We want a small walking robot kitten for children from three up, something that sits in a palm and feels alive. It should wake when you stroke its head or clap, mew with a moving mouth, sing, walk forwards and backwards on a smooth table, and wag its hindquarters. Plan on 200,000 a year. We'd like to put other animal heads on the same body later, so keep the head a unit of its own.

It has to stay within 80 mm tall, 65 mm long and 55 mm wide, and under 50 g with its cells in. A pace of 10 mm/s or more is enough. It runs at 4.5 V from three LR44 button cells (11.6 mm across, 5.4 mm thick), which we already stock. Children will lean on it, so it must take 25 N pressed down on the head or the back, and 10 N on an ear, on the tail, or sideways and backwards on any paw. They'll also hold a leg while it walks, and drop it off tables. Neither may break it. It must pass EN 71 and IEC 62115: the cells stay behind a cover that needs a tool, and the cover's fastener can't get lost.

We're a toy maker with our own moulding presses and toolroom. We can build ordinary two-part tools with a slide where one is really needed, but no unscrewing cores. Assembly is by hand, with screwdrivers, small presses and soldering irons, so nothing should need adjusting on the line.

## Design

**What has to move, and where it can fit**

Heights are from the table, and y runs rearward from the front axle. At the 50 g limit the kitten weighs 0.49 N, so walking takes little force. The hard cases are a child's hand: 25 N from above and 10 N on a paw.

My first thought is to drive all four legs. The three cells rule it out. End to end they are 16.2 mm long, and their bay fills the chest from y −1 to 11 and from 12 to 24 mm high. A shoulder crank would sit at y 2, height 21, inside that bay. So the front legs are fixed and each paw hides a free roller. The rear legs do the walking, with the motor between them.

A rigid body would give only the legs' own step and no wag. I split it at a vertical waist pin, with cells, board and head in front and the drive behind.

**Getting a step out of a small crank**

The rear legs hang on two eccentrics of 0.8 mm throw, half a turn apart. One paw is down while the other is 1.6 mm up. If the legs only moved parallel, the stroke would be 1.6 mm. A fixed guide 8 mm below the crank makes each leg rock, and the paw's stroke becomes 2 × 0.8 × 12.8/8 = 2.56 mm. A guide closer to the crank would lengthen the stroke but raise the guide's load.

The same crank works the waist. A link from the right eccentric runs to a ball in the chest, 7.6 mm from the waist pin, and swings the rear body asin(0.8/7.6) = 6° each way. It takes each hip backwards while that paw is down, which adds about 2.2 mm. A step is then 4.75 mm, and the wag needs no second motor.

The lifted paw must stay lifted. The waist bore is therefore 10.4 mm long with 0.07 mm of play, which costs 0.07/10.4 × 38 = 0.26 mm at the paw. A hinge only 2 mm long would lose 1.3 mm of the 1.6.

**Reduction inside a 24 mm body**

The motor is a 6 × 12 mm coreless type, 0.05 mN m at 12,000 rpm. I want about 130 rpm at the crank, so 90 to 1. At module 0.3 a single worm stage needs a 90-tooth wheel, 27 mm across. Two spur stages from 8-tooth pinions need wheels of 76 teeth, 23 mm across. Neither fits inside its 1.4 mm walls. Three spur stages, 8 teeth into 34, 34 and 40, keep the largest wheel at 12.5 mm.

The crank needs about 0.2 mN m to lift the rear's share of the weight and 0.3 to push. The motor offers 0.05 × 90 = 4.5, perhaps 3 after losses.

A held leg is worse. At mid-step, 10 N at the paw puts 9.7 N on the hip, and 9.7 × 0.8 = 7.8 mN m on the crank. The output wheel therefore drives its hub through two sprung acetal arms in a notched drum, which I expect to slip at 5 to 6 mN m. The arms face opposite ways, so the clutch slips alike in both directions.

The gears are acetal, and the two compound ones run on 0.7 mm steel pins. The gearbox halves are PA6, because they are also the crank's bearings. The crank is a 2 mm headed stainless shaft with a flat at each end that sets the eccentrics, so nobody has to time the legs.

**Keeping a child's hand off the gears**

Two ribs in the upper rear shell stand on the edge of the right gearbox plate: a saddle under the back and a web under the tail's seat. If the saddle took all 25 N on its 1 × 1.2 mm crossing, that would be 21 MPa. The load goes on through the crank to the legs. A push on the middle of the back brings both rear paws down, so each leg takes about 12.5 N. At a lever of 7.5 mm that is about 150 MPa in the shaft at its flat, which hard-drawn stainless carries, and nearly 40 MPa at the edge of the eccentric's acetal seat. A push far to one side could double both, and the seat would then be past its limit.

Ten newtons backwards on a rear paw becomes 20 N on its guide post. Unsupported, the post would see 149 N mm where it leaves the gearbox, or 39 MPa, too much for damp nylon. It passes through a close notch in the lower shell, about 2 mm from the load, and bending there is some 14 MPa. Ten newtons sideways pulls with the same 20 N on the guide screw, whose head runs in a channel behind the leg's slot.

Each front leg has a T-shaped key that slides up into the chest, and the belly shuts it in. Ten newtons at the paw is 149 N mm on a neck about 5 × 5 mm, 6 to 7 MPa in ABS. Twenty-five newtons on the head goes down the neck to the front rollers, 12.5 N each, and bends their 1.7 mm axles at about 30 MPa. The tail has a foot in a cup and one screw. Ten newtons down on its tip gives about 11 MPa at its root, and sideways, at a lever of 11 mm, about 18 with the twist.

**Cells, sound and mouth**

The cells lie across the belly. Their door has two toes in front and one M1.6 screw behind, in a metal insert. The screw is waisted to 1.1 mm and a nylon washer with a 1.2 mm bore keeps it in the door. The two screws that join belly and chest are driven from inside the empty cell bay, so they are out of reach while the door is shut.

One 21.4 × 14.2 mm board carries the controller, the motor bridge and the microphone stage. The microphone sits in a rubber boot behind a port in the chest. A 20 mm speaker fills the back of the head, and a copper foil under the crown senses touch.

The crank can't reach the mouth past waist and neck, and a second motor would crowd the muzzle. The tongue is instead a light lever with a magnet in its tail, facing an air coil 7 mm across. The coil lifts it 8° and a weak spring lowers it.

The head is two shells closed round a plate on the neck with four screws. Another head can use the same plate.

**Making it**

At 200,000 a year all shells, legs and soles are moulded ABS, with walls mostly 1.0 to 1.4 mm and draft along the pull. All screws but the door's form their own threads in plain bores, so no core has to unscrew. Slides go where a hole crosses the pull, as at the sound port. The grip pads in the rear soles and the microphone boot are TPE. Pins and axles are headed wire, and the cell contacts are stamped spring steel. Motor, speaker, microphone, coil, magnet, switch and screws are bought.

**Order of assembly**

The gearbox is built and closed first, then the eccentrics go on. The rear shells close round it. Each rear leg hangs by a keyhole on its guide screw, slides down, and takes its hip screw. The head closes on the chest, with the front legs already in place. The belly receives contacts, waist pin, switch, rear body and board.

All leads are soldered on the board's top while the chest lies beside it, so the head's leads have slack coiled over the board. The two motor leads cross the waist through a silicone sleeve, with slack for the swing. The chest then closes over waist pin and ball. Cells and door come last. For service, the door and the two screws in the bay open the front body.

**Check against the brief**

- Size: met. It is 47 × 58 × 70 mm, within 55 × 65 × 80, and about 49 mm wide in full sway.
- Mass: about 42 g with cells and zinc eccentrics, an estimate with 8 g in hand.
- Pace: 4.75 mm × 4.4 steps/s = 21 mm/s, perhaps 16 with play. To be tested, in both directions.
- Supply: three LR44 in series give 4.5 V at rest, but they sag at 0.1 A, and more when the motor starts. What that leaves for the pace and the controller has to be worked out from the cells' discharge curves. To be tested.
- 25 N on head or back, 10 N on paws and tail: the stresses above are acceptable on paper (ABS and damp nylon yield at about 40 MPa, acetal at 65), but the load is missed for a push far to one side of the back, which takes an eccentric's seat past its limit. The eccentrics must therefore be cast in zinc, about three times as strong as acetal, which adds some 1 g. Their bores have still to be worked out: zinc won't stretch by the 0.07 mm with which acetal grips the shaft, and the hip screw's coarse thread is meant for plastic. To be tested, with the zinc's grip on both.
- 10 N on an ear: acceptable on paper. A stem 1.6 mm thick would see 54 MPa, too much for ABS unless the ear's foot bears on the crown. The stem is therefore 2.4 mm thick and sees 54 × (1.6/2.4)² = 24 MPa by itself. That is still the highest figure for ABS here, so the ear is to be tested first.
- Held leg: to be tested. Grease may bring the clutch down to 4 mN m, close above the motor's 3, so its drum must stay dry. Even then the motor, which can reach 5 for a moment, may stall before the clutch slips, so the controller must cut a stalled motor's current.
- Drops and both standards: to be tested, except that a safe cover for the cells is missed. The door's screw is captive and needs a tool, but I estimate that 30 N at the door's far corner lifts it by 1 mm. A child could pry there for the cells, so that corner needs a second captive screw, and the switch must move from there to the front of the bay. The belly slopes steeply there, and the switch's cradle, the slot for its knob and the way of its leads have still to be worked out. The mouth's magnet is small enough to swallow and only glued in, so its flux index must be checked against EN 71, and its seat closed if that is too high.
- Separate head: met, though its five leads must be unsoldered.
- Waking to a touch or a clap, mewing, singing and the wag of 6° each way: to be tested.
- No unscrewing cores and nothing to adjust: met. Screws form the threads or run in a bought insert, and the shaft's flats time the legs. But thirteen joints are glued, among them the motor, the soles and the speaker, and you don't list glue among your means. Please tell us whether your line can take it; if not, these joints need clips or screws.

Two more points stay open. Walking draws about 0.1 A, which is heavy for button cells, so play time will be short. The brief doesn't say how long one set must last, and we need your figure before release. Balance is also close. With some 29 g centred near y 5 and 13 g near y 29, zinc eccentrics included, the centre of mass is at y 12.4, while the line from the far roller to the planted paw crosses the middle at about y 15 in mid-step. Heavier heads must not move it back.

The model below still has one door screw (with the switch where the second must go) and acetal eccentrics. Please don't release it for tooling until both are changed: the first guards the cells, the second your loads.

design.py (build123d, millimetres) builds the pieces and their assembly, and ends with product, the parts list, where each made piece names the folder of its shop programs. Its other words: bodies: what moves as one, the first standing still; joins: how the copies of a body hold; joints: a tree, each at 0 in the pose drawn; holds_by: the pair that keeps a setting, or hand, or load; flexible: thin and springy; stops: copies that meet at the end of a range; loops: pins that close a linkage; couples: gears, screws, belts and cables; rolls: how it runs on the floor; springs: their two ends; cables: drawn only; order: each copy with the way it comes from, and how far; show: about six seconds of the product at work; along: threaded on before the wire is fixed; carries: the load of its use; yearly: how many are made in a year; spec: the ratings, loads, sizes and flows of such a product; drives: what moves each axis; balances: it walks, flies, swims or balances; tolerances: datums, sizes and fits that matter, by piece. Part 1 of 3:

FILE: design.py
"""Walking robot kitten. It looks toward -y, its left is +x, and y = 0 is the axle of the front rollers."""

import math
from functools import cache
from itertools import accumulate

from build123d import *


ADD, CUT, KEEP = Mode.ADD, Mode.SUBTRACT, Mode.INTERSECT
UP = (Align.CENTER, Align.CENTER, Align.MIN)
DOWN = (Align.CENTER, Align.CENTER, Align.MAX)
SIDES = (1, -1)
LEFT, RIGHT, BEHIND, AHEAD, ABOVE, BELOW = (1, 0, 0), (-1, 0, 0), (0, 1, 0), (0, -1, 0), (0, 0, 1), (0, 0, -1)

# ---- Mouldings in general
WALL, RIB, DRAFT, BORE_DRAFT = 1.4, 1.0, 1.2, 0.8
LIP, LIP_INSET, REBATE_INSET = 0.5, 0.73, 0.68  # half-lap joint of the shells
SCREW_D, PILOT_D, PILOT_L, CLEAR_D, BOSS_D = 1.7, 1.35, 3.4, 1.9, 3.4  # thread-forming screws
WELL_D, WELL_BOSS_D = 3.5, 5.3  # wells for the screw heads
PEG_D, PEG_HOLE_D, PEG_BOSS_D, LEAD_IN = 1.4, 1.5, 3.4, 0.3  # locating pegs
PLAY, FINE_PLAY, LEG_PLAY = 0.1, 0.07, 0.06  # across running fits and cemented seats, on the pins of gears and waist, and on the legs' shoulder screws
PIN_EDGE, PIN_GRIP = 0.125, 0.025  # steel pins: chamfer as a share of the diameter, and grip under their knurls
DIMPLE_D, DIMPLE_DEPTH, DIMPLE_DRAFT, GEAR_GATE_R, ROLLER_GATE_R = 1, 0.3, 30, 2.8, 2  # the pin gates of gears and rollers lie in dimples, so far from the axis

# ---- Head
HEAD_Y, HEAD_Z = 5.6, 47  # the shells part at HEAD_Y
HEAD_HALF, HEAD_UP, HEAD_DOWN = 17.2, 19.2, 13.6
HEAD_FRONT, HEAD_BACK = 16, 15.8
HEAD_FULL, HEAD_BLUNT = 2.17, 2.45  # fullness seen from the front and from above; 2 is an ellipse
NECK_SCREWS = [(s * 4.4, 39.3) for s in SIDES]  # x, z
TEMPLE_SCREWS = [(s * 12, HEAD_Z) for s in SIDES]  # they keep the crown shut
EAR_CENTRE, EAR_LEAN = (12.5, 62), 43
EAR_OUTLINE = [(8, 57), (4.8, 62), (7.4, 65.5), (11.5, 68.3), (15.5, 69.9), (18, 68.6), (18.6, 64.5), (18.1, 59.5), (16, 54.8), (12, 54)]
EAR_ROWS = [(-3.3, 0.72), (-2.9, 0.82), (-2.1, 0.92), (-1.1, 0.98), (0, 1), (1, 0.96), (1.9, 0.85), (2.5, 0.68), (2.8, 0.45)]  # y from the seam, scale
HOLLOW_CENTRE = (13, 62.5)
HOLLOW_OUTLINE = [(11, 59), (8, 62.6), (10.6, 65.4), (13.4, 67), (15.5, 67.5), (16.6, 66), (16.5, 62.5), (15.6, 58.4), (13.6, 57)]
HOLLOW_ROWS = [(-3.8, 1.12), (-3, 1), (-2.3, 0.84), (-1.8, 0.62), (-1.6, 0.36)]
EAR_ROOT, EAR_STEM, EAR_BAR, EAR_TAB, EAR_TAB_DEPTH = (11.9, 61.6), 4, 7, 2.4, 3.2  # T-shaped tab between the head shells
MUZZLE_Z, MUZZLE_BACK = 46.6, -7.6
MUZZLE_HALF = [(0, 42.7), (2, 41.9), (4.8, 41.5), (7.9, 42.7), (9.5, 45.7), (8.4, 49), (4.8, 51.1), (0, 51.7)]  # x, z from the cleft to the bridge
MUZZLE_ROWS = [(MUZZLE_BACK, 1, 1), (-8.9, 0.985, 0.99), (-10.2, 0.94, 0.97), (-11.4, 0.85, 0.91), (-12.4, 0.72, 0.8), (-13.2, 0.54, 0.62), (-13.6, 0.36, 0.42), (-13.8, 0.18, 0.22), (-13.85, 0.06, 0.08)]  # y, scale in x and z
MUZZLE_PEGS = [(s * 5.4, 46.3) for s in SIDES]
NOSE_Z, NOSE_BACK = 48.9, -11.2
NOSE_HALF = [(0, 46.2), (1.3, 47), (2.9, 49), (2.6, 50.3), (0, 50.9)]
NOSE_ROWS = [(NOSE_BACK, 1), (-12.1, 0.99), (-13, 0.97), (-13.8, 0.86), (-14.3, 0.62), (-14.5, 0.34), (-14.55, 0.12)]

# ---- Mouth
MOUTH_Y, MOUTH_Z, MOUTH_SWING = 0.1, 42.4, 8  # pivot of the tongue
TONGUE_LENGTH, TONGUE_R, TONGUE_DROP, TONGUE_DRAFT = 10, 3, 2.5, 1
LIP_BEVEL_Y, LIP_BEVEL = -8.2, 35  # the lower lip flares from there at this angle
TRUNNION_D, CHEEK_X = 1.4, 3.8
ARM_WIDTH, ARM_FRONT, ARM_BACK = 5.2, 1.4, 1.2
MAGNET_D, MAGNET_L, COIL_ARM = 3, 1.5, 8.5
COIL_D, COIL_BORE, COIL_L = 7, 3.2, 1.8
SPRING_D, SPRING_WIRE, SPRING_ARM, SPRING_FREE = 2.4, 0.1, 3.3, 4.2
BRACKET_Y = 4.9
BRACKET_SCREWS = [(s * 6.6, 49.9) for s in SIDES]
SPRING_FITTED = BRACKET_Y - MOUTH_Y - ARM_BACK
SPEAKER_D, SPEAKER_RIM, SPEAKER_Y, SPEAKER_Z = 20, 1.8, 13.4, 52.4
FOIL_SIZE, FOIL_R, FOIL_AT, FOIL_TILT = (7, 5, 0.1), 1, (0, 1.2, 63.6), 15  # touch electrode

# ---- Front body. Rows: z, half width, front y, back y, y of the widest line, fullness in front and behind.
# The skin passes through the first and the last row, and those between pull it like the handles of a spline.
CHEST_SEAM, CHEST_BACK, NECK_Z = 18.5, 18.3, 36.3
CHEST_ROWS = [(CHEST_SEAM, 13.9, -8.4, 24, 4, 4.6, 3.6), (26.5, 13.75, -8.2, 23.8, 4, 4.6, 3.5), (29, 13.2, -5.6, 19.7, 3.6, 4.8, 2.4), (32, 11.4, -5.2, 15.9, 5.4, 3.2, 1.9), (38.5, 7.4, -1.7, 11.8, 5.6, 2.6, 2)]
BELLY_ROWS = [CHEST_ROWS[0], (13.2, 13.75, -8, 23.7, 4, 3.9, 3.4), (10.8, 12.2, -2.4, 23.3, 6.3, 3.3, 4.4), (10.2, 9.2, 3, 22.6, 10, 3, 5)]
BELLY_Z = BELLY_ROWS[-1][0]
FLANK_AT, FLANK_R = (24.6, 21.7), 14.7  # the scoop behind each shoulder
PORT_Z, PORT_D, PORT_SLOT_R, PORT_SLOT, PORT_ARC = 31.9, 1.9, 2.35, 0.9, 94
NECK_PLATE, NECK_PLATE_TOP, NECK_WIRES = (12.6, 1.6), 41.4, (0, 9.3)
MIC_D, MIC_L, BOOT_D, BOOT_LIP = 6, 2.2, 7.6, 0.8
MIC_AT, MIC_TILT = (0, -3.45, 30.9), 21
CELL_D, CELL_L, CELL_Y, CELL_Z = 11.6, 5.4, 5, 17.7  # LR44 to IEC 60086
BAY_R, BAY_HALF, BAY_WALL = 6, 9.4, 1.2
CELL_STOP_X, CELL_STOP_HALF, CELL_STOP_Z = 8.55, 3.15, 13.2  # ribs beside the contacts, at their lower end
DOOR_SCREW, DOOR_TOP, DOOR_SEAT, DOOR_FLARE, TOES, TOE_WIDTH = (-5, 14.4), 13.6, 11.8, 15, (-0.8, 5.7), 4
DOOR_SCREW_D, DOOR_SCREW_L, DOOR_WAIST_D, DOOR_WAIST_L = 1.6, 6, 1.1, 3  # captive screw
KEEPER_D, KEEPER_BORE, KEEPER_T = 3, 1.2, 0.4  # washer on the screw's waist, which keeps it in the door
NUT_D, NUT_L, NUT_BOSS_D, NUT_Z = 2.6, 2.5, 5, DOOR_TOP + KEEPER_T + 0.2 + RIB  # M1.6 heat-set insert
CONTACT_T, CONTACT_W, CONTACT_PIN = 0.15, 4, 0.8
CONTACT_KNEE, CONTACT_BEND, CONTACT_LEAD, CONTACT_TIP, CONTACT_R, CONTACT_OUT = 23.4, 9, 54, 3.4, 0.6, 0.8
WING_W, WING_LOW, WING_HIGH, BARB, WING_FLARE = 7, 23.8, 25.6, 0.25, 0.15  # the contact's barbed wings, and how far their slot opens toward its mouth
TOWER, TOWER_TOP, CONTACT_WINDOW_X, CONTACT_POCKET_Z = (2.4, 9.2), 25.7, 7.8, 12.4
CONTACT_X = BAY_HALF - CONTACT_T / 2
BOARD_SIZE, BOARD_Y, BOARD_Z, BOARD_R = (21.4, 14.2, 0.8), 5.9, 25.9, 2
BOARD_TOP = BOARD_Z + BOARD_SIZE[2]
BODY_SCREWS = [(-6, 1.8), (6, 8.2)]
BOARD_HOLE_D, CONTACT_HOLE_D, LEAD_HOLE_D, LEAD_PITCH = 2, 1.1, 0.6, 1.8
LEADS = {name: ((k - 4) * LEAD_PITCH, 11.8) for k, name in enumerate(["motor a", "motor b", "speaker a", "speaker b", "touch", "coil a", "coil b", "switch a", "switch b"])}
LEADS |= {"microphone a": (-1.3, -0.05), "microphone b": (0.5, -0.05)}
SWITCH_SIZE, SWITCH_AT, SWITCH_THROW = (6.7, 1.5, 2.8), (6.2, 13.1, 11.4), 1.5

# ---- Waist
WAIST_Y, WAIST_PIN_D, WAIST_PIN_L, WAIST_PIN_Z = 15.5, 2, 17, 11.6
WAIST_EYE_D = WAIST_PIN_D + FINE_PLAY  # long and close, or the lifted paw would sink back to the floor
WAIST_LOW, WAIST_HIGH, WAIST_R, WAIST_WEB = 15.3, 25.7, 2.3, 3.2
SWAY_ARM, BALL_D, BALL_BOSS_D, ROD_D = 7.6, 2.8, 4.7, 1.6  # the sway link's ball lies so far to the right of the waist pin
SLEEVE_OD, SLEEVE_ID, SLEEVE_L, SLEEVE_PINCH = 2.2, 1.1, 2.5, 0.15  # grips the motor's leads where they leave the chest
SLEEVE_AT = (-4.3, CHEST_BACK - 0.3, CHEST_SEAM + LIP + SLEEVE_OD / 2 - SLEEVE_PINCH)

# ---- Rear body; rows as for the front body
RUMP_SEAM, RUMP_FRONT = 15, 22.3
RUMP_ROWS = [(RUMP_SEAM, 14.25, 10, 42.8, 24, 6, 3.4), (22, 14.1, 10.2, 42.6, 24, 6, 3), (24, 13.6, 10.4, 39.6, 24, 6, 1.6), (30, 13.4, 10.8, 36.4, 24, 6, 2.9), (30.4, 2.2, 24, 30.6, 28.4, 2.2, 2)]
UNDER_ROWS = [RUMP_ROWS[0], (12.5, 14.1, 10.2, 42.6, 24, 6, 3.4), (9.2, 13.1, 10.6, 41.9, 24, 6, 4.5), (8.4, 8.8, 12, 37.4, 24, 6, 4.4)]
KEEL_HALF, KEEL_FRONT, KEEL_BACK, KEEL_Z, KEEL_R = 10.6, 24.6, 37, 6.7, 2.8
RUMP_SCREW, RUMP_PEGS = (-6, 34.5), [(s * 11.6, 34.2) for s in SIDES]
TAIL_HOLE_Y, TAIL_HOLE, TAIL_SEAT, TAIL_FOOT, TAIL_SCREW_Y = 34.5, (6.4, 5), 24.6, 1.2, 33.6
TAIL_MOUTH, TAIL_MOUTH_AT, TAIL_MOUTH_TILT = (10.4, 7.4), (0, 32.1, 28.3), 15  # the wide opening round the tail, and its sloping floor
TAIL_PATH = [(TAIL_SCREW_Y, TAIL_SEAT + 0.5), (34, 29), (35.3, 33.4), (37.6, 36.2), (41.2, 36.75)]  # y, z
TAIL_ROOT_R, TAIL_TIP_R, TAIL_PILOT = 2.05, 2.15, 4.5

# ---- Drive: three spur stages, 8 to 34, 34 and 40 teeth, 90 to 1
CRANK_Y, HIP_Z, THROW, GUIDE_DROP = 28.3, 20.8, 0.8, 8
CRANK_Z = HIP_Z + THROW
MODULE, PINION_TEETH, WHEEL_TEETH, OUTPUT_TEETH, PINION_SHIFT, WHEEL_SHIFT, SPREAD = 0.3, 8, 34, 40, 0.5, -0.3, 0.03
TRAIN = [(OUTPUT_TEETH, -30), (WHEEL_TEETH, -136), (WHEEL_TEETH, 164)]  # each wheel from the crank on, and the way to the pinion that drives it
CRANK_AT, SECOND_AT, FIRST_AT, MOTOR_AT = [(at.X, at.Y) for at in accumulate(
    (Vector(MODULE * (teeth + PINION_TEETH) / 2 + SPREAD, 0).rotate(Axis.Z, way) for teeth, way in TRAIN), initial=Vector(CRANK_Y, CRANK_Z))]
GUIDE_AT = (CRANK_Y, CRANK_Z - GUIDE_DROP)
BOX_HALF, BOX_SEAM, BOX_FRONT, PLATE = 8.1, 1.6, 19.3, 1.2
BOX_SCREWS, BOX_PEG = [(21.05, 25.9), (21.05, 11.6)], (36.4, 11.45)
BOX_OUTLINE = [(BOX_FRONT, 9.9), (38, 9.95), (36.8, 20.2), (31.4, 21.9), (29, 26), (25, 27.65), (BOX_FRONT, 27.65)]
BOX_ROOM = 0.2  # what the rear shells leave round the plates
SADDLE_Y, SADDLE_WIDTH, SADDLE_GRIP, WEB_Y, WEB_Z = 24.1, 4, 1, 35.4, 20.2  # ribs by which the upper rear shell stands on the gearbox
WHEEL_WIDTH, PINION_WIDTH, THRUST = 1, 1.8, 0.15
FIRST_X, SECOND_X, OUTPUT_X, OUTPUT_WIDTH = 1.85, 3.25, 4.75, 1.95
GEAR_PIN_D, GEAR_PIN_L, PIN_FLOOR = 0.7, 7.2, 0.15  # a 1 mm pin leaves the pinion a thinner wall
GEAR_BORE, PIN_HOLE_D = GEAR_PIN_D + FINE_PLAY, GEAR_PIN_D - 0.01
SHAFT_D, SHAFT_L, SHAFT_FLAT, FLAT_L, COLLAR_D, COLLAR_L = 2, 22.2, 0.3, 2.9, 3, 0.8  # a flat at each end clocks the eccentrics; the collar stops the clutch hub
SHAFT_BORE, BEARING_D, BEARING_BOSS_D, CHEEK_R, CHEEK_RIBS = SHAFT_D - PIN_GRIP, SHAFT_D + FINE_PLAY, 4.1, 3.9, (100, -20, -125)
CRANK_SEAT_D = SHAFT_D - 0.07  # the shaft's ends pass the bearings, so they have no knurl, and the eccentrics hold by their grip alone
CLUTCH_R, CLUTCH_DEPTH, CLUTCH_NOTCHES, CLUTCH_RAMP = 4.2, 1.1, 20, 21
CLUTCH_ARM, CLUTCH_ARC, DETENT_R, DETENT_PRELOAD, HUB_D = 0.85, 108, 0.4, 0.16, 3.6
NOTCH_R = CLUTCH_R * (1 + math.pi / CLUTCH_NOTCHES * math.tan(math.radians(CLUTCH_RAMP)))
MOTOR_D, MOTOR_L, MOTOR_SHAFT_D, MOTOR_SHAFT_L, PINION_BORE, PINION_SEAT, PINION_CAP = 6, 12, 0.8, 3, 0.78, 1.9, 0.5
MOTOR_X = BOX_SEAM - PLATE
CAM_D, CAM_L, CRANK_FLANGE_D, CRANK_FLANGE_T, CRANK_NECK_D, CRANK_X = 5, 1.4, 6.8, 0.8, 4.8, BOX_HALF + 0.2
STRAP_D, STRAP_T, STRAP_PLAY, GUIDE_D, LUG_T = 7.2, 1.2, 0.12, 3.2, 1.2
ROD_ROOT, ROD_WIDE = 4.6, 2.6  # the rod's width at the strap, and a quarter of the way to the ball
LINK_X, BALL_AT = -CRANK_X - CAM_L / 2, (-SWAY_ARM, WAIST_Y, CRANK_Z)
LINK_L, LINK_JOG = math.hypot(CRANK_Y - WAIST_Y, THROW), -LINK_X - SWAY_ARM
WAIST_SWING = math.degrees(math.asin(THROW / SWAY_ARM))

# ---- Legs. Outline: y, z of the widest line, then y, z of the flat outer face, from the toe over the top to the heel
LEG_EDGE = [(0.5, 0), (-0.12, 0), (-0.05, 0.06), (0.03, 0.4), (0, 0.82), (0.03, 1), (1, 1)]  # handles of the edge's profile: share of the way to the flat's outline, and across the leg
FRONT_OUTLINE = [(-8.4, 1.2, -6, 1.2), (-8.2, 5.2, -5.8, 4.6), (-7.6, 7.9, -5.2, 6.4), (-5.8, 9.3, -3.7, 7.5), (-4.3, 10.7, -1.8, 9), (-3.7, 13.6, -0.9, 12.6), (-2.9, 18, -0.1, 17.3),
                 (-2, 22.6, 0.9, 21.3), (-0.6, 25.9, 2.1, 23.4), (2.3, 27.5, 3.4, 24.4), (5.1, 25.9, 4.7, 23.8), (6.05, 22, 5.55, 21.2), (6.25, 14, 5.85, 14), (6.4, 1.2, 6, 1.2)]
FRONT_FORM = dict(inner=13.9, lean=0.012, outer=23.5, slope=0.12, droop=0.02)
FRONT_HEM = [(-12, 6.2), (-3, 4.6), (-1.7, 1.5), (0.9, 1.5), (9, 3.2)]  # y, z of the lower edge; its tab is deeper for a wall under the hole
HEM_R = 1.2
FRONT_ROOM = [(1, 15.05, 22.15, -7.3, 5.15, 1.9), (3.6, 15.1, 22.1, -7.25, 5.1, 1.9), (6.2, 15.15, 21.75, -6.8, 5, 1.9), (8, 15.2, 21.5, -4.9, 4.95, 1.8), (10.5, 15.25, 21.1, -3.1, 4.9, 1.6),
              (14, 15.3, 20.6, -2.3, 4.8, 1.5), (22.5, 15.45, 19.3, -0.6, 4.5, 1.4), (25.2, 15.7, 18, 1.1, 3.9, 1.1)]  # z, x0, x1, y0, y1, corner
KEY_LOW, KEY_HIGH, KEY_X, KEY_T, KEY_LIP = CHEST_SEAM + LIP, 24, 11.9, 1.1, 1.2  # T-key of the shoulder
KEY_FOOT, KEY_CROWN, KEY_R = (-0.9, 5.1), (0.7, 4.7), 0.6  # y of its neck, from and to, at the bottom and at the top
SHOULDER_X, SHOULDER_PAD = 14.1, (1.2, 5.8)
ROLLER_D, ROLLER_X, ROLLER_W, AXLE_D, AXLE_X, AXLE_L = 6.6, 19.9, 1.7, 1.7, 15.7, 7
AXLE_Z, FRONT_SOLE_Z, SOLE_PLAY, SOLE_LEDGE = ROLLER_D / 2, 0.9, 0.03, 0.55
FRONT_SOLE_ROUND, REAR_SOLE_ROUND = (3.2, 0.9), (2.4, 0.55)  # how far the edge draws in at the toe, and elsewhere
SOLE_EDGE = [(0, 1), (0.02, 0.2), (0.3, 0.03), (1.05, -0.04)]  # handles of the sole's edge: share of its height, and of its rounding
# The rear leg is drawn about its hip, with its guide slot straight down
REAR_OUTLINE = [(-12.2, -20.9, -10.2, -20.9), (-12, -16.2, -10, -16.5), (-11.3, -13.3, -9.5, -14.7), (-9.2, -11.6, -7.5, -13.1), (-6.6, -9.9, -4.9, -11.3), (-5.2, -6.9, -3.4, -7.7), (-5, -2.3, -3.1, -2.8),
                (-5.1, 2.2, -3.1, 1.6), (-4.3, 5.1, -2.4, 3.7), (-1.4, 6.2, -0.6, 4.8), (2.3, 4.3, 1.9, 3.4), (3.9, 0.2, 3.4, 0), (4.2, -7.9, 3.8, -7.8), (3.9, -20.9, 3.5, -20.9)]
REAR_FORM = dict(inner=14.5, lean=0, outer=19.9, slope=0.195, droop=0)
REAR_HEM = [(-15.6, -15.6), (-5.9, -17.2), (-4.5, -18.6), (0.6, -18.9), (2.1, -18.1), (7, -18.4)]
REAR_ROOM = [(-21, 15.5, 22.4, -11.1, 2.55, 1.9), (-17.9, 15.55, 22.35, -11.05, 2.5, 1.9), (-15, 16.1, 21.8, -10.4, 2.45, 1.9), (-12.9, 16.15, 21.1, -8.1, 2.4, 1.8), (-11.4, 16.2, 20.7, -5.9, 2.35, 1.6)]
LEG_SEAT = REAR_FORM["inner"] - PLAY  # the ends of the eccentrics and of the guide posts
HIP_RECESS_D, HIP_SEAT = 3.75, 16.8
HIP_SCREW_D, HIP_THREAD_L, HIP_PILOT_D, JOURNAL_D, HIP_HEAD_D, HIP_HEAD_H = 1.4, 2.8, 1.1, 2.4, 3.5, 1.1  # shoulder screws, at the hips and in the guides
JOURNAL_L = HIP_SEAT + PLAY - LEG_SEAT
SLITS, SLIT = ((-9.1, -14.6), (1.9, -15.3)), (0.8, 2.6)
CHANNEL_HIGH, KEYHOLE_Z, KEYHOLE_D, CHANNEL_WIDTH, CHANNEL_FLOOR = -3.4, -11.8, 3.7, 4, 19.2  # T-slot for the guide screw's head
REAR_SOLE_Z, REAR_SOLE_FLOOR, PAD_SIZE, PAD_FLANGE = -20, 1.1, (2.6, 5.4), 0.8
PAW_X, PAD_Y, PAD_POST_Y, PAD_POST = (REAR_ROOM[1][1] + REAR_ROOM[1][2]) / 2, -2.1, -3.7, (2, 2.8)


# ======== Shapes that several pieces use

def at_x(x):
    """Sketch plane across x: (y, z), normal +x."""
    return Plane.YZ.offset(x)


def at_y(y):
    """Sketch plane across y: (x, z), normal -y."""
    return Plane.XZ.offset(-y)


def at_z(z):
    return Plane.XY.offset(z)


def slab(x0, x1, y0, y1, z0, z1):
    return Solid.make_box(abs(x1 - x0), y1 - y0, z1 - z0, Plane((min(x0, x1), y0, z0)))


def post(start, end, d, draft=DRAFT):
    """A round boss or core pin, d across at its end and wider toward its start."""
    way = Vector(end) - Vector(start)
    grown, place = way.length * math.tan(math.radians(draft)), Plane(start, z_dir=way)
    return Solid.make_cone(d / 2 + grown, d / 2, way.length, place) if draft else Solid.make_cylinder(d / 2, way.length, place)


def stepped(start, end, profile):
    return Plane(start, z_dir=Vector(end) - Vector(start)) * Solid.revolve(Face(Wire.make_polygon([(r, 0, z) for r, z in profile])), 360, Axis.Z)


def bore(mouth, end, d, cored=0):
    """A straight hole with a lead-in at its mouth; it tapers on so much further, to core its boss down to the wall."""
    depth = math.dist(mouth, end)
    coring = [(d / 2 - cored * math.tan(math.radians(BORE_DRAFT)), depth + cored)] * bool(cored)
    return stepped(mouth, end, [(0, 0), (d / 2 + LEAD_IN / 2, 0), (d / 2, LEAD_IN), (d / 2, depth), *coring, (0, depth + cored)])


def peg(root, tip, d):
    """A straight pin with a lead-in at its tip."""
    length = math.dist(root, tip)
    return stepped(root, tip, [(0, 0), (d / 2, 0), (d / 2, length - LEAD_IN), (d / 2 - LEAD_IN / 2, length), (0, length)])


def dimple(r, z, way):
    """Takes the vestige of a pin gate below the running face at z; it sinks up (way = 1) or down (-1)."""
    return post((r, 0, z), (r, 0, z + way * DIMPLE_DEPTH), DIMPLE_D, DIMPLE_DRAFT)


def oval(depth, half, low, high, mid, n_low, n_high, start=1):
    """A full oval, widest at mid; it closes so many 32nds of a turn from its low end."""
    points = []
    for k in range(start, start + 32):
        c, s = math.sin(k * math.pi / 16), -math.cos(k * math.pi / 16)
        n, reach = (n_high, high - mid) if s > 0 else (n_low, mid - low)
        r = (abs(c) ** n + abs(s) ** n) ** (-1 / n)
        points.append(Vector(half * r * c, mid + reach * r * s, depth))
    return Wire([Edge.make_spline(points, periodic=True, parameters=list(range(33)))])


def bezier(handles, steps=12):
    """Rows at even steps of the smooth curve that these rows pull."""
    n = len(handles) - 1
    weights = [[math.comb(n, k) * (i / steps) ** k * (1 - i / steps) ** (n - k) for k in range(n + 1)] for i in range(steps + 1)]
    return [[sum(w * v for w, v in zip(row, column)) for column in zip(*handles)] for row in weights]


def pulled(rows, inset=0):
    """Sections of a half body from its seam to its closed end. With an inset they give the room inside, which runs on past the seam."""
    way, handles = math.copysign(1, rows[1][0] - rows[0][0]), []
    for k, (depth, half, low, high, *rest) in enumerate(rows):
        a, b = rows[max(k - 1, 0)], rows[min(k + 1, len(rows) - 1)]
        tilt = math.atan2(a[1] - b[1] + max(b[2] - a[2], a[3] - b[3]), 2 * abs(b[0] - a[0]))
        side = inset * (math.cos(tilt) if k > 1 else 1)
        handles.append((depth - way * (inset * math.sin(tilt) if k else 1.2 * bool(inset)), half - side, low + side, high - side, *rest))
    return bezier(handles)


def skin(rows, plane=Plane.XY, start=1):
    return Solid.make_loft([plane * oval(*row, start) for row in rows])


def pillow(outline, centre, rows, grow=0, cleft=False):
    """A rounded body along y: one outline, scaled about its centre from row to row."""
    wires = []
    for y, *scales in rows:
        points = []
        for x, z in outline:
            dx, dz = (x - centre[0]) * scales[0], (z - centre[1]) * scales[-1]
            more = 1 + grow / math.hypot(dx, dz)
            points.append(Vector(centre[0] + dx * more, y, centre[1] + dz * more))
        wires.append(Wire([Edge.make_spline(points + points[:cleft], periodic=not cleft, parameters=list(range(len(points) + 1)))]))
    return Solid.make_loft(wires)


def both_sides(half):
    return half + [(-x, z) for x, z in half[-2:0:-1]]


def tub(rows, grow=0):
    """A drafted solid through rounded rectangles: z, x0, x1, y0, y1, corner."""
    with BuildPart() as solid:
        for z, x0, x1, y0, y1, corner in rows:
            with BuildSketch(at_z(z)), Locations(((x0 + x1) / 2, (y0 + y1) / 2)):
                RectangleRounded(x1 - x0 + 2 * grow, y1 - y0 + 2 * grow, corner + grow)
        loft(ruled=True)
    return solid.part


def gear_outline(teeth, shift, backlash=0.03):
    """Involute teeth of 20 degrees, the first on +x; a pinion's tips are cut back for a land, and a wheel's are as much longer."""
    pressure, pitch_r = math.radians(20), MODULE * teeth / 2
    base_r, root_r = pitch_r * math.cos(pressure), pitch_r - MODULE * (1.35 - shift)
    tip_r = pitch_r + MODULE * (1 + shift - math.copysign(0.1, shift))
    involute = lambda a: math.tan(a) - a
    half = lambda r: (MODULE * (math.pi / 2 + 2 * shift * math.tan(pressure)) - backlash) / (2 * pitch_r) + involute(pressure) - involute(math.acos(min(base_r / r, 1)))
    point = lambda r, a: Vector(r * math.cos(a), r * math.sin(a))
    radii, edges = (base_r, (base_r + tip_r) / 2, tip_r), []
    for k in range(teeth):
        a, step = 2 * math.pi * k / teeth, 2 * math.pi / teeth
        rising, falling = [point(r, a - half(r)) for r in radii], [point(r, a + half(r)) for r in radii[::-1]]
        gap = (falling[-1], point(root_r, a + step / 2), point(base_r, a + step - half(base_r)))
        edges += [Edge.make_three_point_arc(*rising), Edge.make_line(rising[-1], falling[0]), Edge.make_three_point_arc(*falling), Edge.make_three_point_arc(*gap)]
    return Face(Wire(edges))


# ======== The skin

@cache
def head_form(way, inset=0):
    """The front (way = 1) or the back (-1) of the head."""
    rows, past = [], 5 * bool(inset)
    for k in range(13):
        angle = math.radians((83 + past) * k / 12 - past)
        c, s = math.cos(angle), math.sin(angle)
        r = (c ** HEAD_BLUNT + abs(s) ** HEAD_BLUNT) ** (-1 / HEAD_BLUNT)
        size = r * c * (1 - 0.012 * r * s)
        depth = way * ((HEAD_FRONT if way > 0 else HEAD_BACK) - inset) * r * s
        rows.append((depth, (HEAD_HALF - inset) * size, HEAD_Z - (HEAD_DOWN - inset) * size, HEAD_Z + (HEAD_UP - inset) * size, HEAD_Z, HEAD_FULL, HEAD_FULL))
    return skin(rows, at_y(HEAD_Y))


def head_rim(inset):
    return Face(at_y(HEAD_Y) * oval(0, HEAD_HALF - inset, HEAD_Z - HEAD_DOWN + inset, HEAD_Z + HEAD_UP - inset, HEAD_Z, HEAD_FULL, HEAD_FULL))


@cache
def neck_opening(grow=0):
    return skin(pulled(CHEST_ROWS, -0.08 - grow)[7:], start=17)


def flanks(way, inset):
    """What the scoops and the back take off the chest (way = 1) or the belly (-1), drafted from the seam."""
    near, far, lean = CHEST_SEAM - 2 * way, CHEST_SEAM + 22 * way, math.tan(math.radians(DRAFT))
    scoops = [post((s * FLANK_AT[0], FLANK_AT[1], far), (s * FLANK_AT[0], FLANK_AT[1], near), 2 * (FLANK_R + inset - 2 * lean)) for s in SIDES]
    side = [(CHEST_BACK - inset + 2 * lean, near), (CHEST_BACK - inset - 22 * lean, far), (40, far), (40, near)]
    return [Solid.extrude(Face(Wire.make_polygon([(-20, y, z) for y, z in side])), (40, 0, 0)), *scoops]


@cache
def front_form(way, inset=0):
    """The chest (way = 1) or the belly (-1)."""
    with BuildPart() as form:
        add(skin(pulled(CHEST_ROWS if way > 0 else BELLY_ROWS, inset), start=17))
        add(slab(-20, 20, -20, 30, NECK_Z - inset, 50), mode=CUT)
        for tool in flanks(way, inset):
            add(tool, mode=CUT)
    return form.part


def front_rim(inset):
    _, half, front, back, *rest = CHEST_ROWS[0]
    with BuildSketch() as rim:
        add(Face(oval(0, half - inset, front + inset, back - inset, *rest, 17)))
        with Locations(*[(s * FLANK_AT[0], FLANK_AT[1]) for s in SIDES]):
            Circle(FLANK_R + inset, mode=CUT)
        with Locations((0, CHEST_BACK - inset + 10)):
            Rectangle(40, 20, mode=CUT)
    return Pos(0, 0, CHEST_SEAM) * rim.face()


def rump_mouth(more=0):
    """All that lies before the rear body's rim."""
    lean = 20 * math.tan(math.radians(DRAFT))
    side = [(RUMP_FRONT + more + lean, RUMP_SEAM - 20), (RUMP_FRONT + more, RUMP_SEAM), (RUMP_FRONT + more + lean, RUMP_SEAM + 20), (0, RUMP_SEAM + 20), (0, RUMP_SEAM - 20)]
    return Solid.extrude(Face(Wire.make_polygon([(-20, y, z) for y, z in side])), (40, 0, 0))


@cache
def rump_form(way, inset=0):
    """The top (way = 1) or the underside (-1) of the rear body, with the keel that houses the gears."""
    with BuildPart() as form:
        add(skin(pulled(RUMP_ROWS if way > 0 else UNDER_ROWS, inset)))
        if way < 0:
            with BuildPart():
                with BuildSketch(at_z(KEEL_Z + inset)), Locations((0, (KEEL_FRONT + KEEL_BACK) / 2)):
                    RectangleRounded(2 * (KEEL_HALF - inset), KEEL_BACK - KEEL_FRONT - 2 * inset, KEEL_R + 1 - inset)
                keel = extrude(amount=6 - inset, taper=-1)
                fillet(keel.edges().group_by(Axis.Z)[0], KEEL_R - inset)
    return form.part


def rump_rim(inset):
    z, half, front, back, *rest = RUMP_ROWS[0]
    return Face(oval(z, half - inset, front + inset, back - inset, *rest))


def leg_form(outline, hem, inner, lean, outer, slope, droop):
    """A leg, lofted from its flat inner face to its slanted outer one and cut off at the hem."""
    run, sections = [0, *accumulate(math.dist(a[:2], b[:2]) for a, b in zip(outline, outline[1:]))], []
    for rounding, across in bezier(LEG_EDGE, 16):
        spots = [(y + (fy - y) * rounding, (z + (fz - z) * rounding) * (1 - droop * across)) for y, z, fy, fz in outline]
        points = [Vector((inner + lean * z) * (1 - across) + (outer - slope * z) * across, y, z) for y, z in spots]
        sections.append(Wire([Edge.make_spline(points, parameters=run), Edge.make_line(points[-1], points[0])]))
    return Solid.make_loft(sections) - under_hem(hem)


def under_hem(hem, rise=0):
    side = [(-30, hem[0][1]), *hem, (30, hem[-1][1]), (30, hem[-1][1] - 30), (-30, hem[-1][1] - 30)]
    outline = Face(Wire.make_polygon([(-20, y, z + rise) for y, z in side]))
    return Solid.extrude(outline.fillet_2d(HEM_R, [v for v in outline.vertices() if hem[0][0] + 1 < v.Y < hem[-1][0] - 1]), (60, 0, 0))


# ======== Head

HEAD_SCREWS = [(x, z, NECK_PLATE[1] / 2) for x, z in NECK_SCREWS] + [(x, z, 0) for x, z in TEMPLE_SCREWS]  # x, z, and how far their bosses stop short of the seam
EAR_PLACES = [at_y(HEAD_Y) * Location((s * EAR_ROOT[0], EAR_ROOT[1], 0), -s * EAR_LEAN) for s in SIDES]
FOIL_PLANE = Plane(FOIL_AT, x_dir=(1, 0, 0), z_dir=(0, math.sin(math.radians(FOIL_TILT)), -math.cos(math.radians(FOIL_TILT))))


def ear_notches(grow=0):
    wide, deep = EAR_STEM / 2 + 0.05 + grow, EAR_TAB / 2 + 0.05 + grow
    return [place * slab(-wide, wide, -3, 1, -deep, deep) for place in EAR_PLACES]


def muzzle_pocket(grow, floor=MUZZLE_BACK):
    return pillow(both_sides(MUZZLE_HALF), (0, MUZZLE_Z), [(floor, 1), (-14, 1.02)], grow, cleft=True)


def lower_lip(grow=0):
    r, flare = TONGUE_R + grow, 3 * math.tan(math.radians(LIP_BEVEL))
    axis = (0, LIP_BEVEL_Y + grow, MOUTH_Z - TONGUE_DROP + 0.16 + TONGUE_R)
    return post(Vector(axis) - (0, 3, 0), axis, 2 * r, LIP_BEVEL) & slab(-r - flare, r + flare, -14, 0, 30, MOUTH_Z + 1)


def make_face():
    with BuildPart() as inside:
        add(muzzle_pocket(1.25, MUZZLE_BACK + 1.2))
        for x, z, short in HEAD_SCREWS:
            add(post((x, -12, z), (x, HEAD_Y - short, z), BOSS_D))
        for x, z in BRACKET_SCREWS:
            add(post((x, -12, z), (x, BRACKET_Y, z), BOSS_D))
        with BuildSketch(at_y(-12)), Locations(*[(s * CHEEK_X, MOUTH_Z - 0.4) for s in SIDES]):  # cheeks for the tongue's trunnions
            Rectangle(RIB + 0.4, 5.1)
        extrude(amount=-13.9, taper=BORE_DRAFT)
        with Locations(FOIL_PLANE):  # land for the touch foil
            Box(FOIL_SIZE[0] + 1, FOIL_SIZE[1] + 1.5, 2, align=DOWN)
        add(head_form(1, WALL / 2), mode=KEEP)
    with BuildPart() as face:
        add(head_form(1))
        extrude(head_rim(LIP_INSET), LIP, dir=(0, 1, 0))
        add(head_form(1, WALL), mode=CUT)
        add([neck_opening(), *ear_notches()], mode=CUT)
        add(inside.part)
        add(muzzle_pocket(0.15), mode=CUT)
        with BuildSketch(at_y(MUZZLE_BACK + 1.5)):  # mouth
            with Locations((0, MOUTH_Z - TONGUE_DROP + 0.16 + TONGUE_R)):
                Circle(TONGUE_R + 0.02)
            with Locations((0, MOUTH_Z + 1.9)):
                Rectangle(8, 4, align=(Align.CENTER, Align.MIN), mode=CUT)
        extrude(amount=5, mode=CUT)
        add(lower_lip(), mode=CUT)
        with BuildSketch(at_x(0)), Locations((MOUTH_Y + 2, MOUTH_Z)):  # slots for the trunnions
            SlotCenterToCenter(4, TRUNNION_D + 0.15)
        extrude(amount=CHEEK_X + 1, both=True, mode=CUT)
        for x, z in MUZZLE_PEGS:
            add(bore((x, MUZZLE_BACK, z), (x, MUZZLE_BACK + 1.3, z), PEG_HOLE_D), mode=CUT)
        for x, z, short in HEAD_SCREWS:
            add(bore((x, HEAD_Y - short, z), (x, HEAD_Y - short - PILOT_L, z), PILOT_D, 7 if short else 4), mode=CUT)
        for x, z in BRACKET_SCREWS:
            add(bore((x, BRACKET_Y, z), (x, BRACKET_Y - PILOT_L, z), PILOT_D, 1.6), mode=CUT)
    return face.part


def head_wells(grow=0):
    return [post((x, 26, z), (x, HEAD_Y + short + RIB - grow, z), WELL_D + 2 * grow) for x, z, short in HEAD_SCREWS]


def make_head_back():
    with BuildPart() as inside:
        add(post((0, 24, SPEAKER_Z), (0, SPEAKER_Y - 1.5, SPEAKER_Z), SPEAKER_D + 2.2))  # seat for a 20 mm speaker
        add(post((0, SPEAKER_Y - 2, SPEAKER_Z), (0, SPEAKER_Y, SPEAKER_Z), SPEAKER_D + 0.2, 0), mode=CUT)
        add(post((0, SPEAKER_Y - 2, SPEAKER_Z), (0, 25, SPEAKER_Z), SPEAKER_D - 1.5), mode=CUT)
        for x, z, short in HEAD_SCREWS:
            add(post((x, 24, z), (x, HEAD_Y + short, z), WELL_BOSS_D))
        add(head_form(-1, WALL / 2), mode=KEEP)
    with BuildPart() as back:
        add(head_form(-1))
        extrude(head_rim(REBATE_INSET), LIP + 0.1, dir=(0, 1, 0), mode=CUT)
        add(head_form(-1, WALL), mode=CUT)
        add([neck_opening(), *ear_notches()], mode=CUT)
        add(inside.part)
        add(head_wells(), mode=CUT)
        with BuildSketch(at_y(HEAD_Y)), Locations(*NECK_SCREWS, *TEMPLE_SCREWS):
            Circle(CLEAR_D / 2)
        extrude(amount=-3, mode=CUT)
        with BuildSketch(at_y(SPEAKER_Y + 2)), Locations((0, SPEAKER_Z)):  # sound holes
            Circle(0.75)
            with PolarLocations(3, 6):
                Circle(0.75)
            with PolarLocations(5.2, 6, 30):
                Circle(0.75)
        extrude(amount=-10, mode=CUT)
    return back.part


@cache
def make_ear_left():
    with BuildPart() as ear:
        add(pillow(EAR_OUTLINE, EAR_CENTRE, [(HEAD_Y + y, size) for y, size in EAR_ROWS]))
        add(pillow(HOLLOW_OUTLINE, HOLLOW_CENTRE, [(HEAD_Y + y, size) for y, size in HOLLOW_ROWS]), mode=CUT)
        loft([Pos(0, y, 0) * head_rim(-gap) for y, gap in [(-4.5, 0.1), (0.2, 0.04), (4.5, 0.1)]], ruled=True, mode=CUT)
        with BuildSketch(Plane(EAR_PLACES[0])):
            with Locations((0, -0.9)):
                Rectangle(EAR_STEM, 3.6)
            with Locations((0, -EAR_TAB_DEPTH)):
                RectangleRounded(EAR_BAR, 1.3, 0.5, align=(Align.CENTER, Align.MIN))
        extrude(amount=EAR_TAB / 2, both=True)
    return ear.part


def make_ear_right():
    with BuildPart() as ear:
        add(make_ear_left())
        mirror(about=Plane.YZ, mode=Mode.REPLACE)
    return ear.part


def nose_pocket(grow, floor=NOSE_BACK):
    return pillow(both_sides(NOSE_HALF), (0, NOSE_Z), [(floor, 1), (-16, 1.02)], grow)


@cache
def muzzle_form(inset=0):
    rows = [(MUZZLE_BACK + 0.5 * bool(inset) + (y - MUZZLE_BACK) * (1 - (inset - 0.5 * bool(inset)) / 6.2), sx * (1 - inset / 9.5), sz * (1 - inset / 4.7)) for y, sx, sz in MUZZLE_ROWS]
    return pillow(both_sides(MUZZLE_HALF), (0, MUZZLE_Z), rows, cleft=True)


def tongue_room(grow=0, front=MOUTH_Y - TONGUE_LENGTH - 0.4):
    """Its ceiling stops the tongue before the arm can reach the coil."""
    rise = TONGUE_LENGTH * math.sin(math.radians(MOUTH_SWING - TONGUE_DRAFT))
    return slab(-TONGUE_R - grow, TONGUE_R + grow, front - grow, -7, 40, MOUTH_Z + rise + grow)


def make_muzzle():
    with BuildPart() as room:
        add(muzzle_form(1.2))
        add([nose_pocket(1.1, NOSE_BACK + RIB), tongue_room(RIB, NOSE_BACK - RIB)], mode=CUT)  # walls round the nose and over the tongue
    with BuildPart() as muzzle:
        add(muzzle_form())
        add(room.part, mode=CUT)
        add(nose_pocket(0.1), mode=CUT)
        add(post((0, NOSE_BACK - 1, NOSE_Z), (0, NOSE_BACK + 1.2, NOSE_Z), PEG_HOLE_D, 0), mode=CUT)
        add(tongue_room(), mode=CUT)  # room for the tongue to rise
        for x, z in MUZZLE_PEGS:
            add(post((x, -12.3, z), (x, MUZZLE_BACK + 1.6, z), PEG_D))
    return muzzle.part


def make_nose():
    with BuildPart() as nose:
        add(pillow(both_sides(NOSE_HALF), (0, NOSE_Z), NOSE_ROWS))
        add(peg((0, NOSE_BACK, NOSE_Z), (0, NOSE_BACK + 1.6, NOSE_Z), PEG_D))
    return nose.part


def make_tongue():
    """About its pivot; the blade points along +z, the arm along +y."""
    with BuildPart() as tongue:
        with BuildSketch() as blade:
            with Locations((0, TONGUE_R - TONGUE_DROP)):
                Circle(TONGUE_R)
            Rectangle(8, 8, align=(Align.CENTER, Align.MIN), mode=CUT)
        extrude(amount=TONGUE_LENGTH, taper=TONGUE_DRAFT)
        fillet(tongue.edges().group_by(Axis.Z)[-1].sort_by(Axis.Y)[-1], 0.9)
        extrude(blade.sketch, -ARM_BACK)
        with BuildSketch(at_z(-ARM_BACK)), Locations((0, COIL_ARM / 2 + 0.3)):  # arm
            SlotOverall(COIL_ARM + ARM_WIDTH - 0.6, ARM_WIDTH, rotation=90)
        extrude(amount=ARM_BACK + ARM_FRONT)
        Cylinder(TRUNNION_D / 2, 2 * CHEEK_X + RIB, rotation=(0, 90, 0))
        with Locations((0, COIL_ARM, -ARM_BACK)):
            Cylinder((MAGNET_D + PLAY) / 2, MAGNET_L, align=UP, mode=CUT)
        with Locations((0, SPRING_ARM, -ARM_BACK)):
            Cone(0.75, 1.05, 0.9, align=DOWN)
    return tongue.part


def make_coil_bracket():
    """Its front face is z = 0, and y = 0 is level with the tongue's pivot."""
    screws = [(x, z - MOUTH_Z) for x, z in BRACKET_SCREWS]
    with BuildPart() as bracket:
        with BuildSketch() as plate:
            Polygon((-5, -0.7), (5, -0.7), (8.6, 5.5), (8.6, 9.4), (3, 12.4), (-3, 12.4), (-8.6, 9.4), (-8.6, 5.5), align=None)
            fillet(plate.vertices(), 0.8)
            with Locations(*screws):
                Circle(CLEAR_D / 2, mode=CUT)
        extrude(amount=-WALL)
        with BuildSketch(), Locations(*[(s * CHEEK_X, 0) for s in SIDES]):  # fingers that close the trunnion slots
            Rectangle(RIB + 0.1, TRUNNION_D - 0.1)
        extrude(amount=BRACKET_Y - MOUTH_Y - TRUNNION_D / 2 - 0.08, taper=1)
        with Locations((0, COIL_ARM)):
            Cylinder((COIL_BORE - PLAY) / 2, COIL_L - 0.4, align=UP)
        with Locations((0, SPRING_ARM)):
            Cone(1.05, 0.75, 0.9, align=UP)
    return bracket.part


def make_tongue_spring():
    with BuildPart() as spring:
        Cylinder(SPRING_D / 2, SPRING_FITTED, align=UP)
        Hole(SPRING_D / 2 - SPRING_WIRE)
    return spring.part


def make_touch_foil():
    with BuildPart() as foil:
        with BuildSketch():
            RectangleRounded(*FOIL_SIZE[:2], FOIL_R)
        extrude(amount=FOIL_SIZE[2])
    return foil.part


# ======== Front body

MIC_PLANE = Plane(MIC_AT, x_dir=(1, 0, 0), z_dir=(0, math.cos(math.radians(MIC_TILT)), -math.sin(math.radians(MIC_TILT))))


def key_section(x, wider=0, higher=0, lower=0):
    """The shoulder key across x; it narrows toward the top."""
    (y0, y1), (y2, y3) = KEY_FOOT, KEY_CROWN
    along = lambda a, b, z: a + (b - a) * (z - KEY_LOW) / (KEY_HIGH - KEY_LOW)
    low, high = KEY_LOW - lower, KEY_HIGH + higher
    with BuildSketch(at_x(x)) as section:
        Polygon((along(y0, y2, low) - wider, low), (along(y1, y3, low) + wider, low), (along(y1, y3, high) + wider, high), (along(y0, y2, high) - wider, high), align=None)
        fillet(section.vertices().group_by(Axis.Y)[-1], KEY_R)
    return section.sketch.face()


def key_notches(grow=0):
    return [Solid.extrude(key_section(s * (KEY_X - 0.5), PLAY / 2 + grow, grow, LIP + 0.1), (s * 3.5, 0, 0)) for s in SIDES]


def waist_window(grow=0):
    return slab(-WAIST_R - 0.1 - grow, WAIST_R + 0.1 + grow, WAIST_Y, 20, WAIST_LOW - 0.05 - grow, WAIST_HIGH + 0.15 + grow)


def rod_window(grow=0):
    """The notch in the chest's back in which the sway link's rod swings."""
    x, y, z = BALL_AT
    heading, r = math.degrees(math.atan2(LINK_JOG, LINK_L)), ROD_D / 2 + 0.1 + grow
    flare = 4 * math.tan(math.radians(WAIST_SWING))
    with BuildPart() as window:
        with BuildSketch(at_z(z + ROD_D / 2 + 0.6 + grow)), Locations(Location((x, y, 0), heading)):
            Polygon((-r, 0), (r, 0), (r + flare, 4), (-r - flare, 4), align=None)
        extrude(amount=CHEST_SEAM - z - ROD_D / 2 - 0.7 - grow)
    return window.part


def ball_socket():
    """Open downward, with a lead-in; the ball lies on a rib of the belly, and a cone keeps it down."""
    r, skirt = (BALL_D + FINE_PLAY) / 2, BALL_D / 2 - 0.2
    cone = r * math.sqrt(2) + PLAY / 2  # where its 45 degree flank meets the axis
    return stepped(BALL_AT, Vector(BALL_AT) + ABOVE, [(0, -skirt - 2), (r + LEAD_IN, -skirt - 2), (r + LEAD_IN, -skirt), (r, LEAD_IN - skirt), (r, cone - r), (0.9, cone - 0.9), (0.8, 7.3), (0, 7.3)])


def lead_window(grow=0):
    (x, _, z), r = SLEEVE_AT, SLEEVE_OD / 2 - SLEEVE_PINCH + grow
    return slab(x - r, x + r, WAIST_Y + 0.5, 20, CHEST_SEAM, z + r)


def sound_port(grow=0):
    with BuildSketch(at_y(-2)) as port, Locations((0, PORT_Z)):
        Circle(PORT_D / 2 + grow)
        for start in (0, 180):
            SlotArc(Edge.make_circle(PORT_SLOT_R, start_angle=start - PORT_ARC / 2, end_angle=start + PORT_ARC / 2), PORT_SLOT + 2 * grow)
    return port.sketch

def make_chest():
    with BuildPart() as inside:
        for x, y in BODY_SCREWS:
            add(post((x, y, 37), (x, y, BOARD_TOP), BOSS_D))
        add(post((0, WAIST_Y, 37), (0, WAIST_Y, WAIST_HIGH + 0.15), 4))
        add(post((*BALL_AT[:2], 37), Vector(BALL_AT) - (0, 0, BALL_D / 2 - 0.2), BALL_BOSS_D, BORE_DRAFT))
        with Locations(MIC_PLANE):  # land and ribs for the microphone's boot
            Box(BOOT_D + 1, BOOT_D + 2, 2, align=DOWN)
        with BuildSketch(at_z(MIC_AT[2] - 2)), Locations(*[(s * (BOOT_D + RIB + 0.1) / 2, -4) for s in SIDES]):
            Rectangle(RIB - 0.1, 5)
        extrude(amount=8, taper=-BORE_DRAFT)
        with BuildSketch(at_z(CHEST_SEAM + LIP + 0.1)), Locations(*[(s * (KEY_X + 1.05), sum(KEY_FOOT) / 2) for s in SIDES]):  # lands for the shoulder keys
            Rectangle(2, KEY_FOOT[1] - KEY_FOOT[0] + 2 * KEY_LIP + 1)
        extrude(amount=9, taper=-BORE_DRAFT)
        add(front_form(1, WALL / 2), mode=KEEP)
    with BuildPart() as chest:
        add(front_form(1))
        with BuildSketch(at_z(CHEST_SEAM)), Locations(*[(s * (SHOULDER_X - 1), sum(SHOULDER_PAD) / 2) for s in SIDES]):  # pads under the shoulders
            Rectangle(2, SHOULDER_PAD[1] - SHOULDER_PAD[0])
        extrude(amount=KEY_HIGH + 0.9 - CHEST_SEAM, taper=BORE_DRAFT)
        add(front_form(1, WALL), mode=CUT)
        extrude(front_rim(REBATE_INSET), LIP + 0.1, dir=(0, 0, 1), mode=CUT)
        add(inside.part)
        with BuildSketch(at_z(NECK_Z)), Locations((0, HEAD_Y)):  # plate that the head is screwed to
            Rectangle(NECK_PLATE[0], NECK_PLATE[1] + 0.06)
        extrude(amount=NECK_PLATE_TOP - NECK_Z, taper=BORE_DRAFT)
        with BuildSketch(at_y(HEAD_Y)), Locations(*NECK_SCREWS):
            Circle(CLEAR_D / 2)
        extrude(amount=1, both=True, mode=CUT)
        add(post((*NECK_WIRES, NECK_Z + 1), (*NECK_WIRES, NECK_Z - 2), 2.6, 0), mode=CUT)
        extrude(sound_port(), 6, mode=CUT)
        add([*key_notches(), waist_window(), lead_window(), rod_window()], mode=CUT)
        add(ball_socket(), mode=CUT)
        add(bore((0, WAIST_Y, WAIST_HIGH + 0.15), (0, WAIST_Y, WAIST_PIN_Z + WAIST_PIN_L + 1), WAIST_EYE_D, 1.6), mode=CUT)
        for x, y in BODY_SCREWS:
            add(bore((x, y, BOARD_TOP), (x, y, BOARD_TOP + PILOT_L), PILOT_D, 4.8), mode=CUT)
    return chest.part


@cache
def bay_form(grow=0):
    """The room for three LR44 in a row, open downward, and grown."""
    with BuildPart() as bay:
        with BuildSketch(at_x(0)), Locations((CELL_Y, CELL_Z)):
            Circle(BAY_R + grow)
            Polygon((-BAY_R - grow, 0), (-BAY_R - grow - 0.17, -12), (BAY_R + grow + 0.17, -12), (BAY_R + grow, 0), align=None)
        extrude(amount=15, both=True)
        with BuildSketch(at_z(CELL_Z - 12)), Locations((0, CELL_Y)):
            Rectangle(2 * (BAY_HALF + grow + 0.26), 30)
        extrude(amount=22, taper=BORE_DRAFT, mode=KEEP)
    return bay.part


def door_tab(grow, top):
    """The tab for the door's screw; it widens toward its root."""
    r, flare = WELL_BOSS_D / 2 + grow, math.radians(DOOR_FLARE)
    with BuildPart() as tab:
        with BuildSketch(at_z(8)), Locations(DOOR_SCREW):
            Circle(r)
            Polygon(*[(s * (r * math.cos(flare) + run * math.sin(flare)), r * math.sin(flare) - run * math.cos(flare)) for s, run in ((1, 0), (-1, 0), (-1, 7), (1, 7))], align=None)
        extrude(amount=top - 8, taper=DRAFT * bool(grow))
    return tab.part


def toe_slots(grow=0):
    with BuildPart() as slots:
        with BuildSketch(at_z(DOOR_TOP - RIB - PLAY - grow)), Locations(*[(x, CELL_Y - BAY_R + 0.55) for x in TOES]):
            Rectangle(TOE_WIDTH + 0.3 + 2 * grow, 3.7)
        extrude(amount=12, taper=-BORE_DRAFT)
    return slots.solids()


def contact_pockets(grow=0):
    """A slot down each end of the bay: the leaf passes in from above, and its lead-in lies behind the wall's face."""
    with BuildPart() as pockets:
        with BuildSketch(at_z(CONTACT_POCKET_Z - grow)), Locations(*[(s * (CONTACT_WINDOW_X + 1.6), CELL_Y) for s in SIDES]):
            Rectangle(3.2 + 2 * grow, CONTACT_W + 0.2 + 2 * grow)
        extrude(amount=BOARD_Z + 0.5 - CONTACT_POCKET_Z, taper=-BORE_DRAFT / 1.5)
    return pockets.solids()


def cell_stops():
    """A pad on each end of the bay, which the contact's slot parts into two ribs. In a fall the cells land on them, and the leaf stays elastic."""
    with BuildPart() as stops:
        with BuildSketch(at_z(CELL_STOP_Z)), Locations(*[(s * (CELL_STOP_X + BAY_WALL / 2), CELL_Y) for s in SIDES]):
            Rectangle(BAY_WALL, 2 * CELL_STOP_HALF)
        extrude(amount=CELL_Z + BAY_R - CELL_STOP_Z, taper=-BORE_DRAFT)
        chamfer(stops.edges().filter_by(Axis.Y).group_by(Axis.Z)[0].group_by(lambda edge: abs(edge.center().X))[0], BAY_WALL - PLAY)
        add(bay_form(BAY_WALL / 2), mode=KEEP)
    return stops.solids()


def body_wells(grow=0):
    return [post((x, y, CELL_Z), (x, y, BOARD_Z - RIB + grow), WELL_D + 2 * grow) for x, y in BODY_SCREWS]


def make_belly():
    (sx, sy, sz), ball_low = SWITCH_AT, BALL_AT[2] - (BALL_D + PLAY) / 2
    with BuildPart() as inside:
        add(bay_form(BAY_WALL))
        add(door_tab(1.3, NUT_Z))
        add(post((*DOOR_SCREW, DOOR_TOP), (*DOOR_SCREW, NUT_Z + NUT_L), NUT_BOSS_D))
        with BuildSketch(at_z(TOWER_TOP)), Locations(*[(s * CONTACT_X, CELL_Y) for s in SIDES]):  # towers for the contacts' wings
            Rectangle(*TOWER)
        extrude(amount=CELL_Z + 2 - TOWER_TOP, taper=-BORE_DRAFT)
        add(post((0, WAIST_Y, 8), (0, WAIST_Y, WAIST_LOW - 0.05), 4))
        add(tub([(8, 1, 12, sy - 2, sy + 2.1, 0.5), (sz + 2.2, 1.2, 12, sy - 2, sy + 1.95, 0.5)]))  # cradle for the switch
        for x, y in BODY_SCREWS:
            add(post((x, y, CELL_Z + 3), (x, y, BOARD_Z), WELL_BOSS_D))
        add(front_form(-1, WALL / 2) + slab(-11.5, 11.5, -3, 13, CHEST_SEAM - 3, 30), mode=KEEP)
    with BuildPart() as belly:
        add(front_form(-1))
        extrude(front_rim(LIP_INSET), LIP, dir=(0, 0, 1))
        add(front_form(-1, WALL), mode=CUT)
        add(inside.part)
        with BuildSketch(at_z(ball_low)), Locations((-SWAY_ARM, WAIST_Y + 0.6)):  # rib under the sway link's ball
            Rectangle(RIB + 0.1, BALL_D)
        extrude(amount=BELLY_Z + RIB - ball_low, taper=-BORE_DRAFT)
        add([bay_form(), door_tab(0.2, DOOR_TOP), *body_wells()], mode=CUT)
        with BuildSketch(at_z(BOARD_Z)), Locations(*BODY_SCREWS):
            Circle(CLEAR_D / 2)
        extrude(amount=-2, mode=CUT)
        add(cell_stops())
        add([*contact_pockets(), *toe_slots()], mode=CUT)
        with BuildSketch(at_y(CELL_Y)):  # wedge slots: each contact's wings bear outward at the foot and inward at the top, so that its solder carries no load
            inner = BAY_HALF - CONTACT_T - 0.01
            Polygon((inner, WING_LOW), (BAY_HALF, WING_LOW), (BAY_HALF + WING_FLARE, TOWER_TOP), (inner, TOWER_TOP), align=None)
            mirror(about=Plane.YZ)
        extrude(amount=WING_W / 2 - PIN_GRIP, both=True, mode=CUT)
        add(bore((*DOOR_SCREW, NUT_Z + NUT_L), (*DOOR_SCREW, NUT_Z), NUT_D), mode=CUT)  # seat for an M1.6 heat-set insert
        add(post((*DOOR_SCREW, DOOR_TOP - 1), (*DOOR_SCREW, NUT_Z - RIB), KEEPER_D + 0.3, 0), mode=CUT)
        add(post((*DOOR_SCREW, DOOR_TOP - 1), (*DOOR_SCREW, NUT_Z + 1), 1.8, 0), mode=CUT)
        with BuildSketch(at_z(sz)), Locations((sx, sy)):
            Rectangle(SWITCH_SIZE[0] + PLAY, SWITCH_SIZE[1] + PLAY)
        extrude(amount=2.5, taper=-BORE_DRAFT, mode=CUT)
        with Locations(SWITCH_AT):
            Box(SWITCH_THROW + 1.8, 1.2, 3, align=DOWN, mode=CUT)
        add(waist_window(), mode=CUT)
        add(bore((0, WAIST_Y, WAIST_LOW - 0.05), (0, WAIST_Y, WAIST_PIN_Z), WAIST_PIN_D - PIN_GRIP), mode=CUT)
    return belly.part


def make_door():
    """A trough with deep edges, held by two toes in front and the screw behind."""
    front = CELL_Y - BAY_R + 0.1
    with BuildPart() as door:
        with BuildSketch(at_x(0)):
            Polygon((front, 8), (2 * CELL_Y - front, 8), (2 * CELL_Y - front - 0.15, DOOR_TOP), (front, DOOR_TOP), align=None)
        extrude(amount=BAY_HALF, both=True)
        add(door_tab(0, DOOR_TOP))
        add(front_form(-1), mode=KEEP)
        with Locations((0, CELL_Y, CELL_Z)):
            Cylinder(BAY_R + 0.1, 30, rotation=(0, 90, 0), mode=CUT)
        for x in TOES:
            add(slab(x - TOE_WIDTH / 2, x + TOE_WIDTH / 2, front - 1.1, front + 0.5, DOOR_TOP - RIB, DOOR_TOP))
        with Locations(Plane((*DOOR_SCREW, BELLY_Z - 0.1), z_dir=BELOW)):
            CounterBoreHole(0.9, WELL_D / 2, DOOR_SEAT - BELLY_Z + 0.1, 4)
    return door.part


def contact_legs():
    """Straight lengths of a cell contact from its pin's tip down: the back, the leaf and the lead-in."""
    first, second, r = math.radians(CONTACT_BEND), math.radians(CONTACT_LEAD - CONTACT_BEND), CONTACT_R + CONTACT_T / 2
    reach = BAY_HALF - 1.5 * CELL_L - CONTACT_T
    return BOARD_TOP + CONTACT_OUT - CONTACT_KNEE, (reach - 2 * r * (1 - math.cos(first))) / math.sin(first), CONTACT_TIP


def contact_edge():
    """Half the contact's outline, along it and across: the pin, a wing with two barbs, and the leaf."""
    top, low = (BOARD_TOP + CONTACT_OUT - z for z in (WING_HIGH, WING_LOW))
    wing, middle = WING_W / 2, (top + low) / 2
    return [(0, CONTACT_PIN / 2), (top, CONTACT_PIN / 2), (top, wing), (middle, wing - BARB), (middle, wing), (low, wing - BARB), (low, CONTACT_W / 2)]
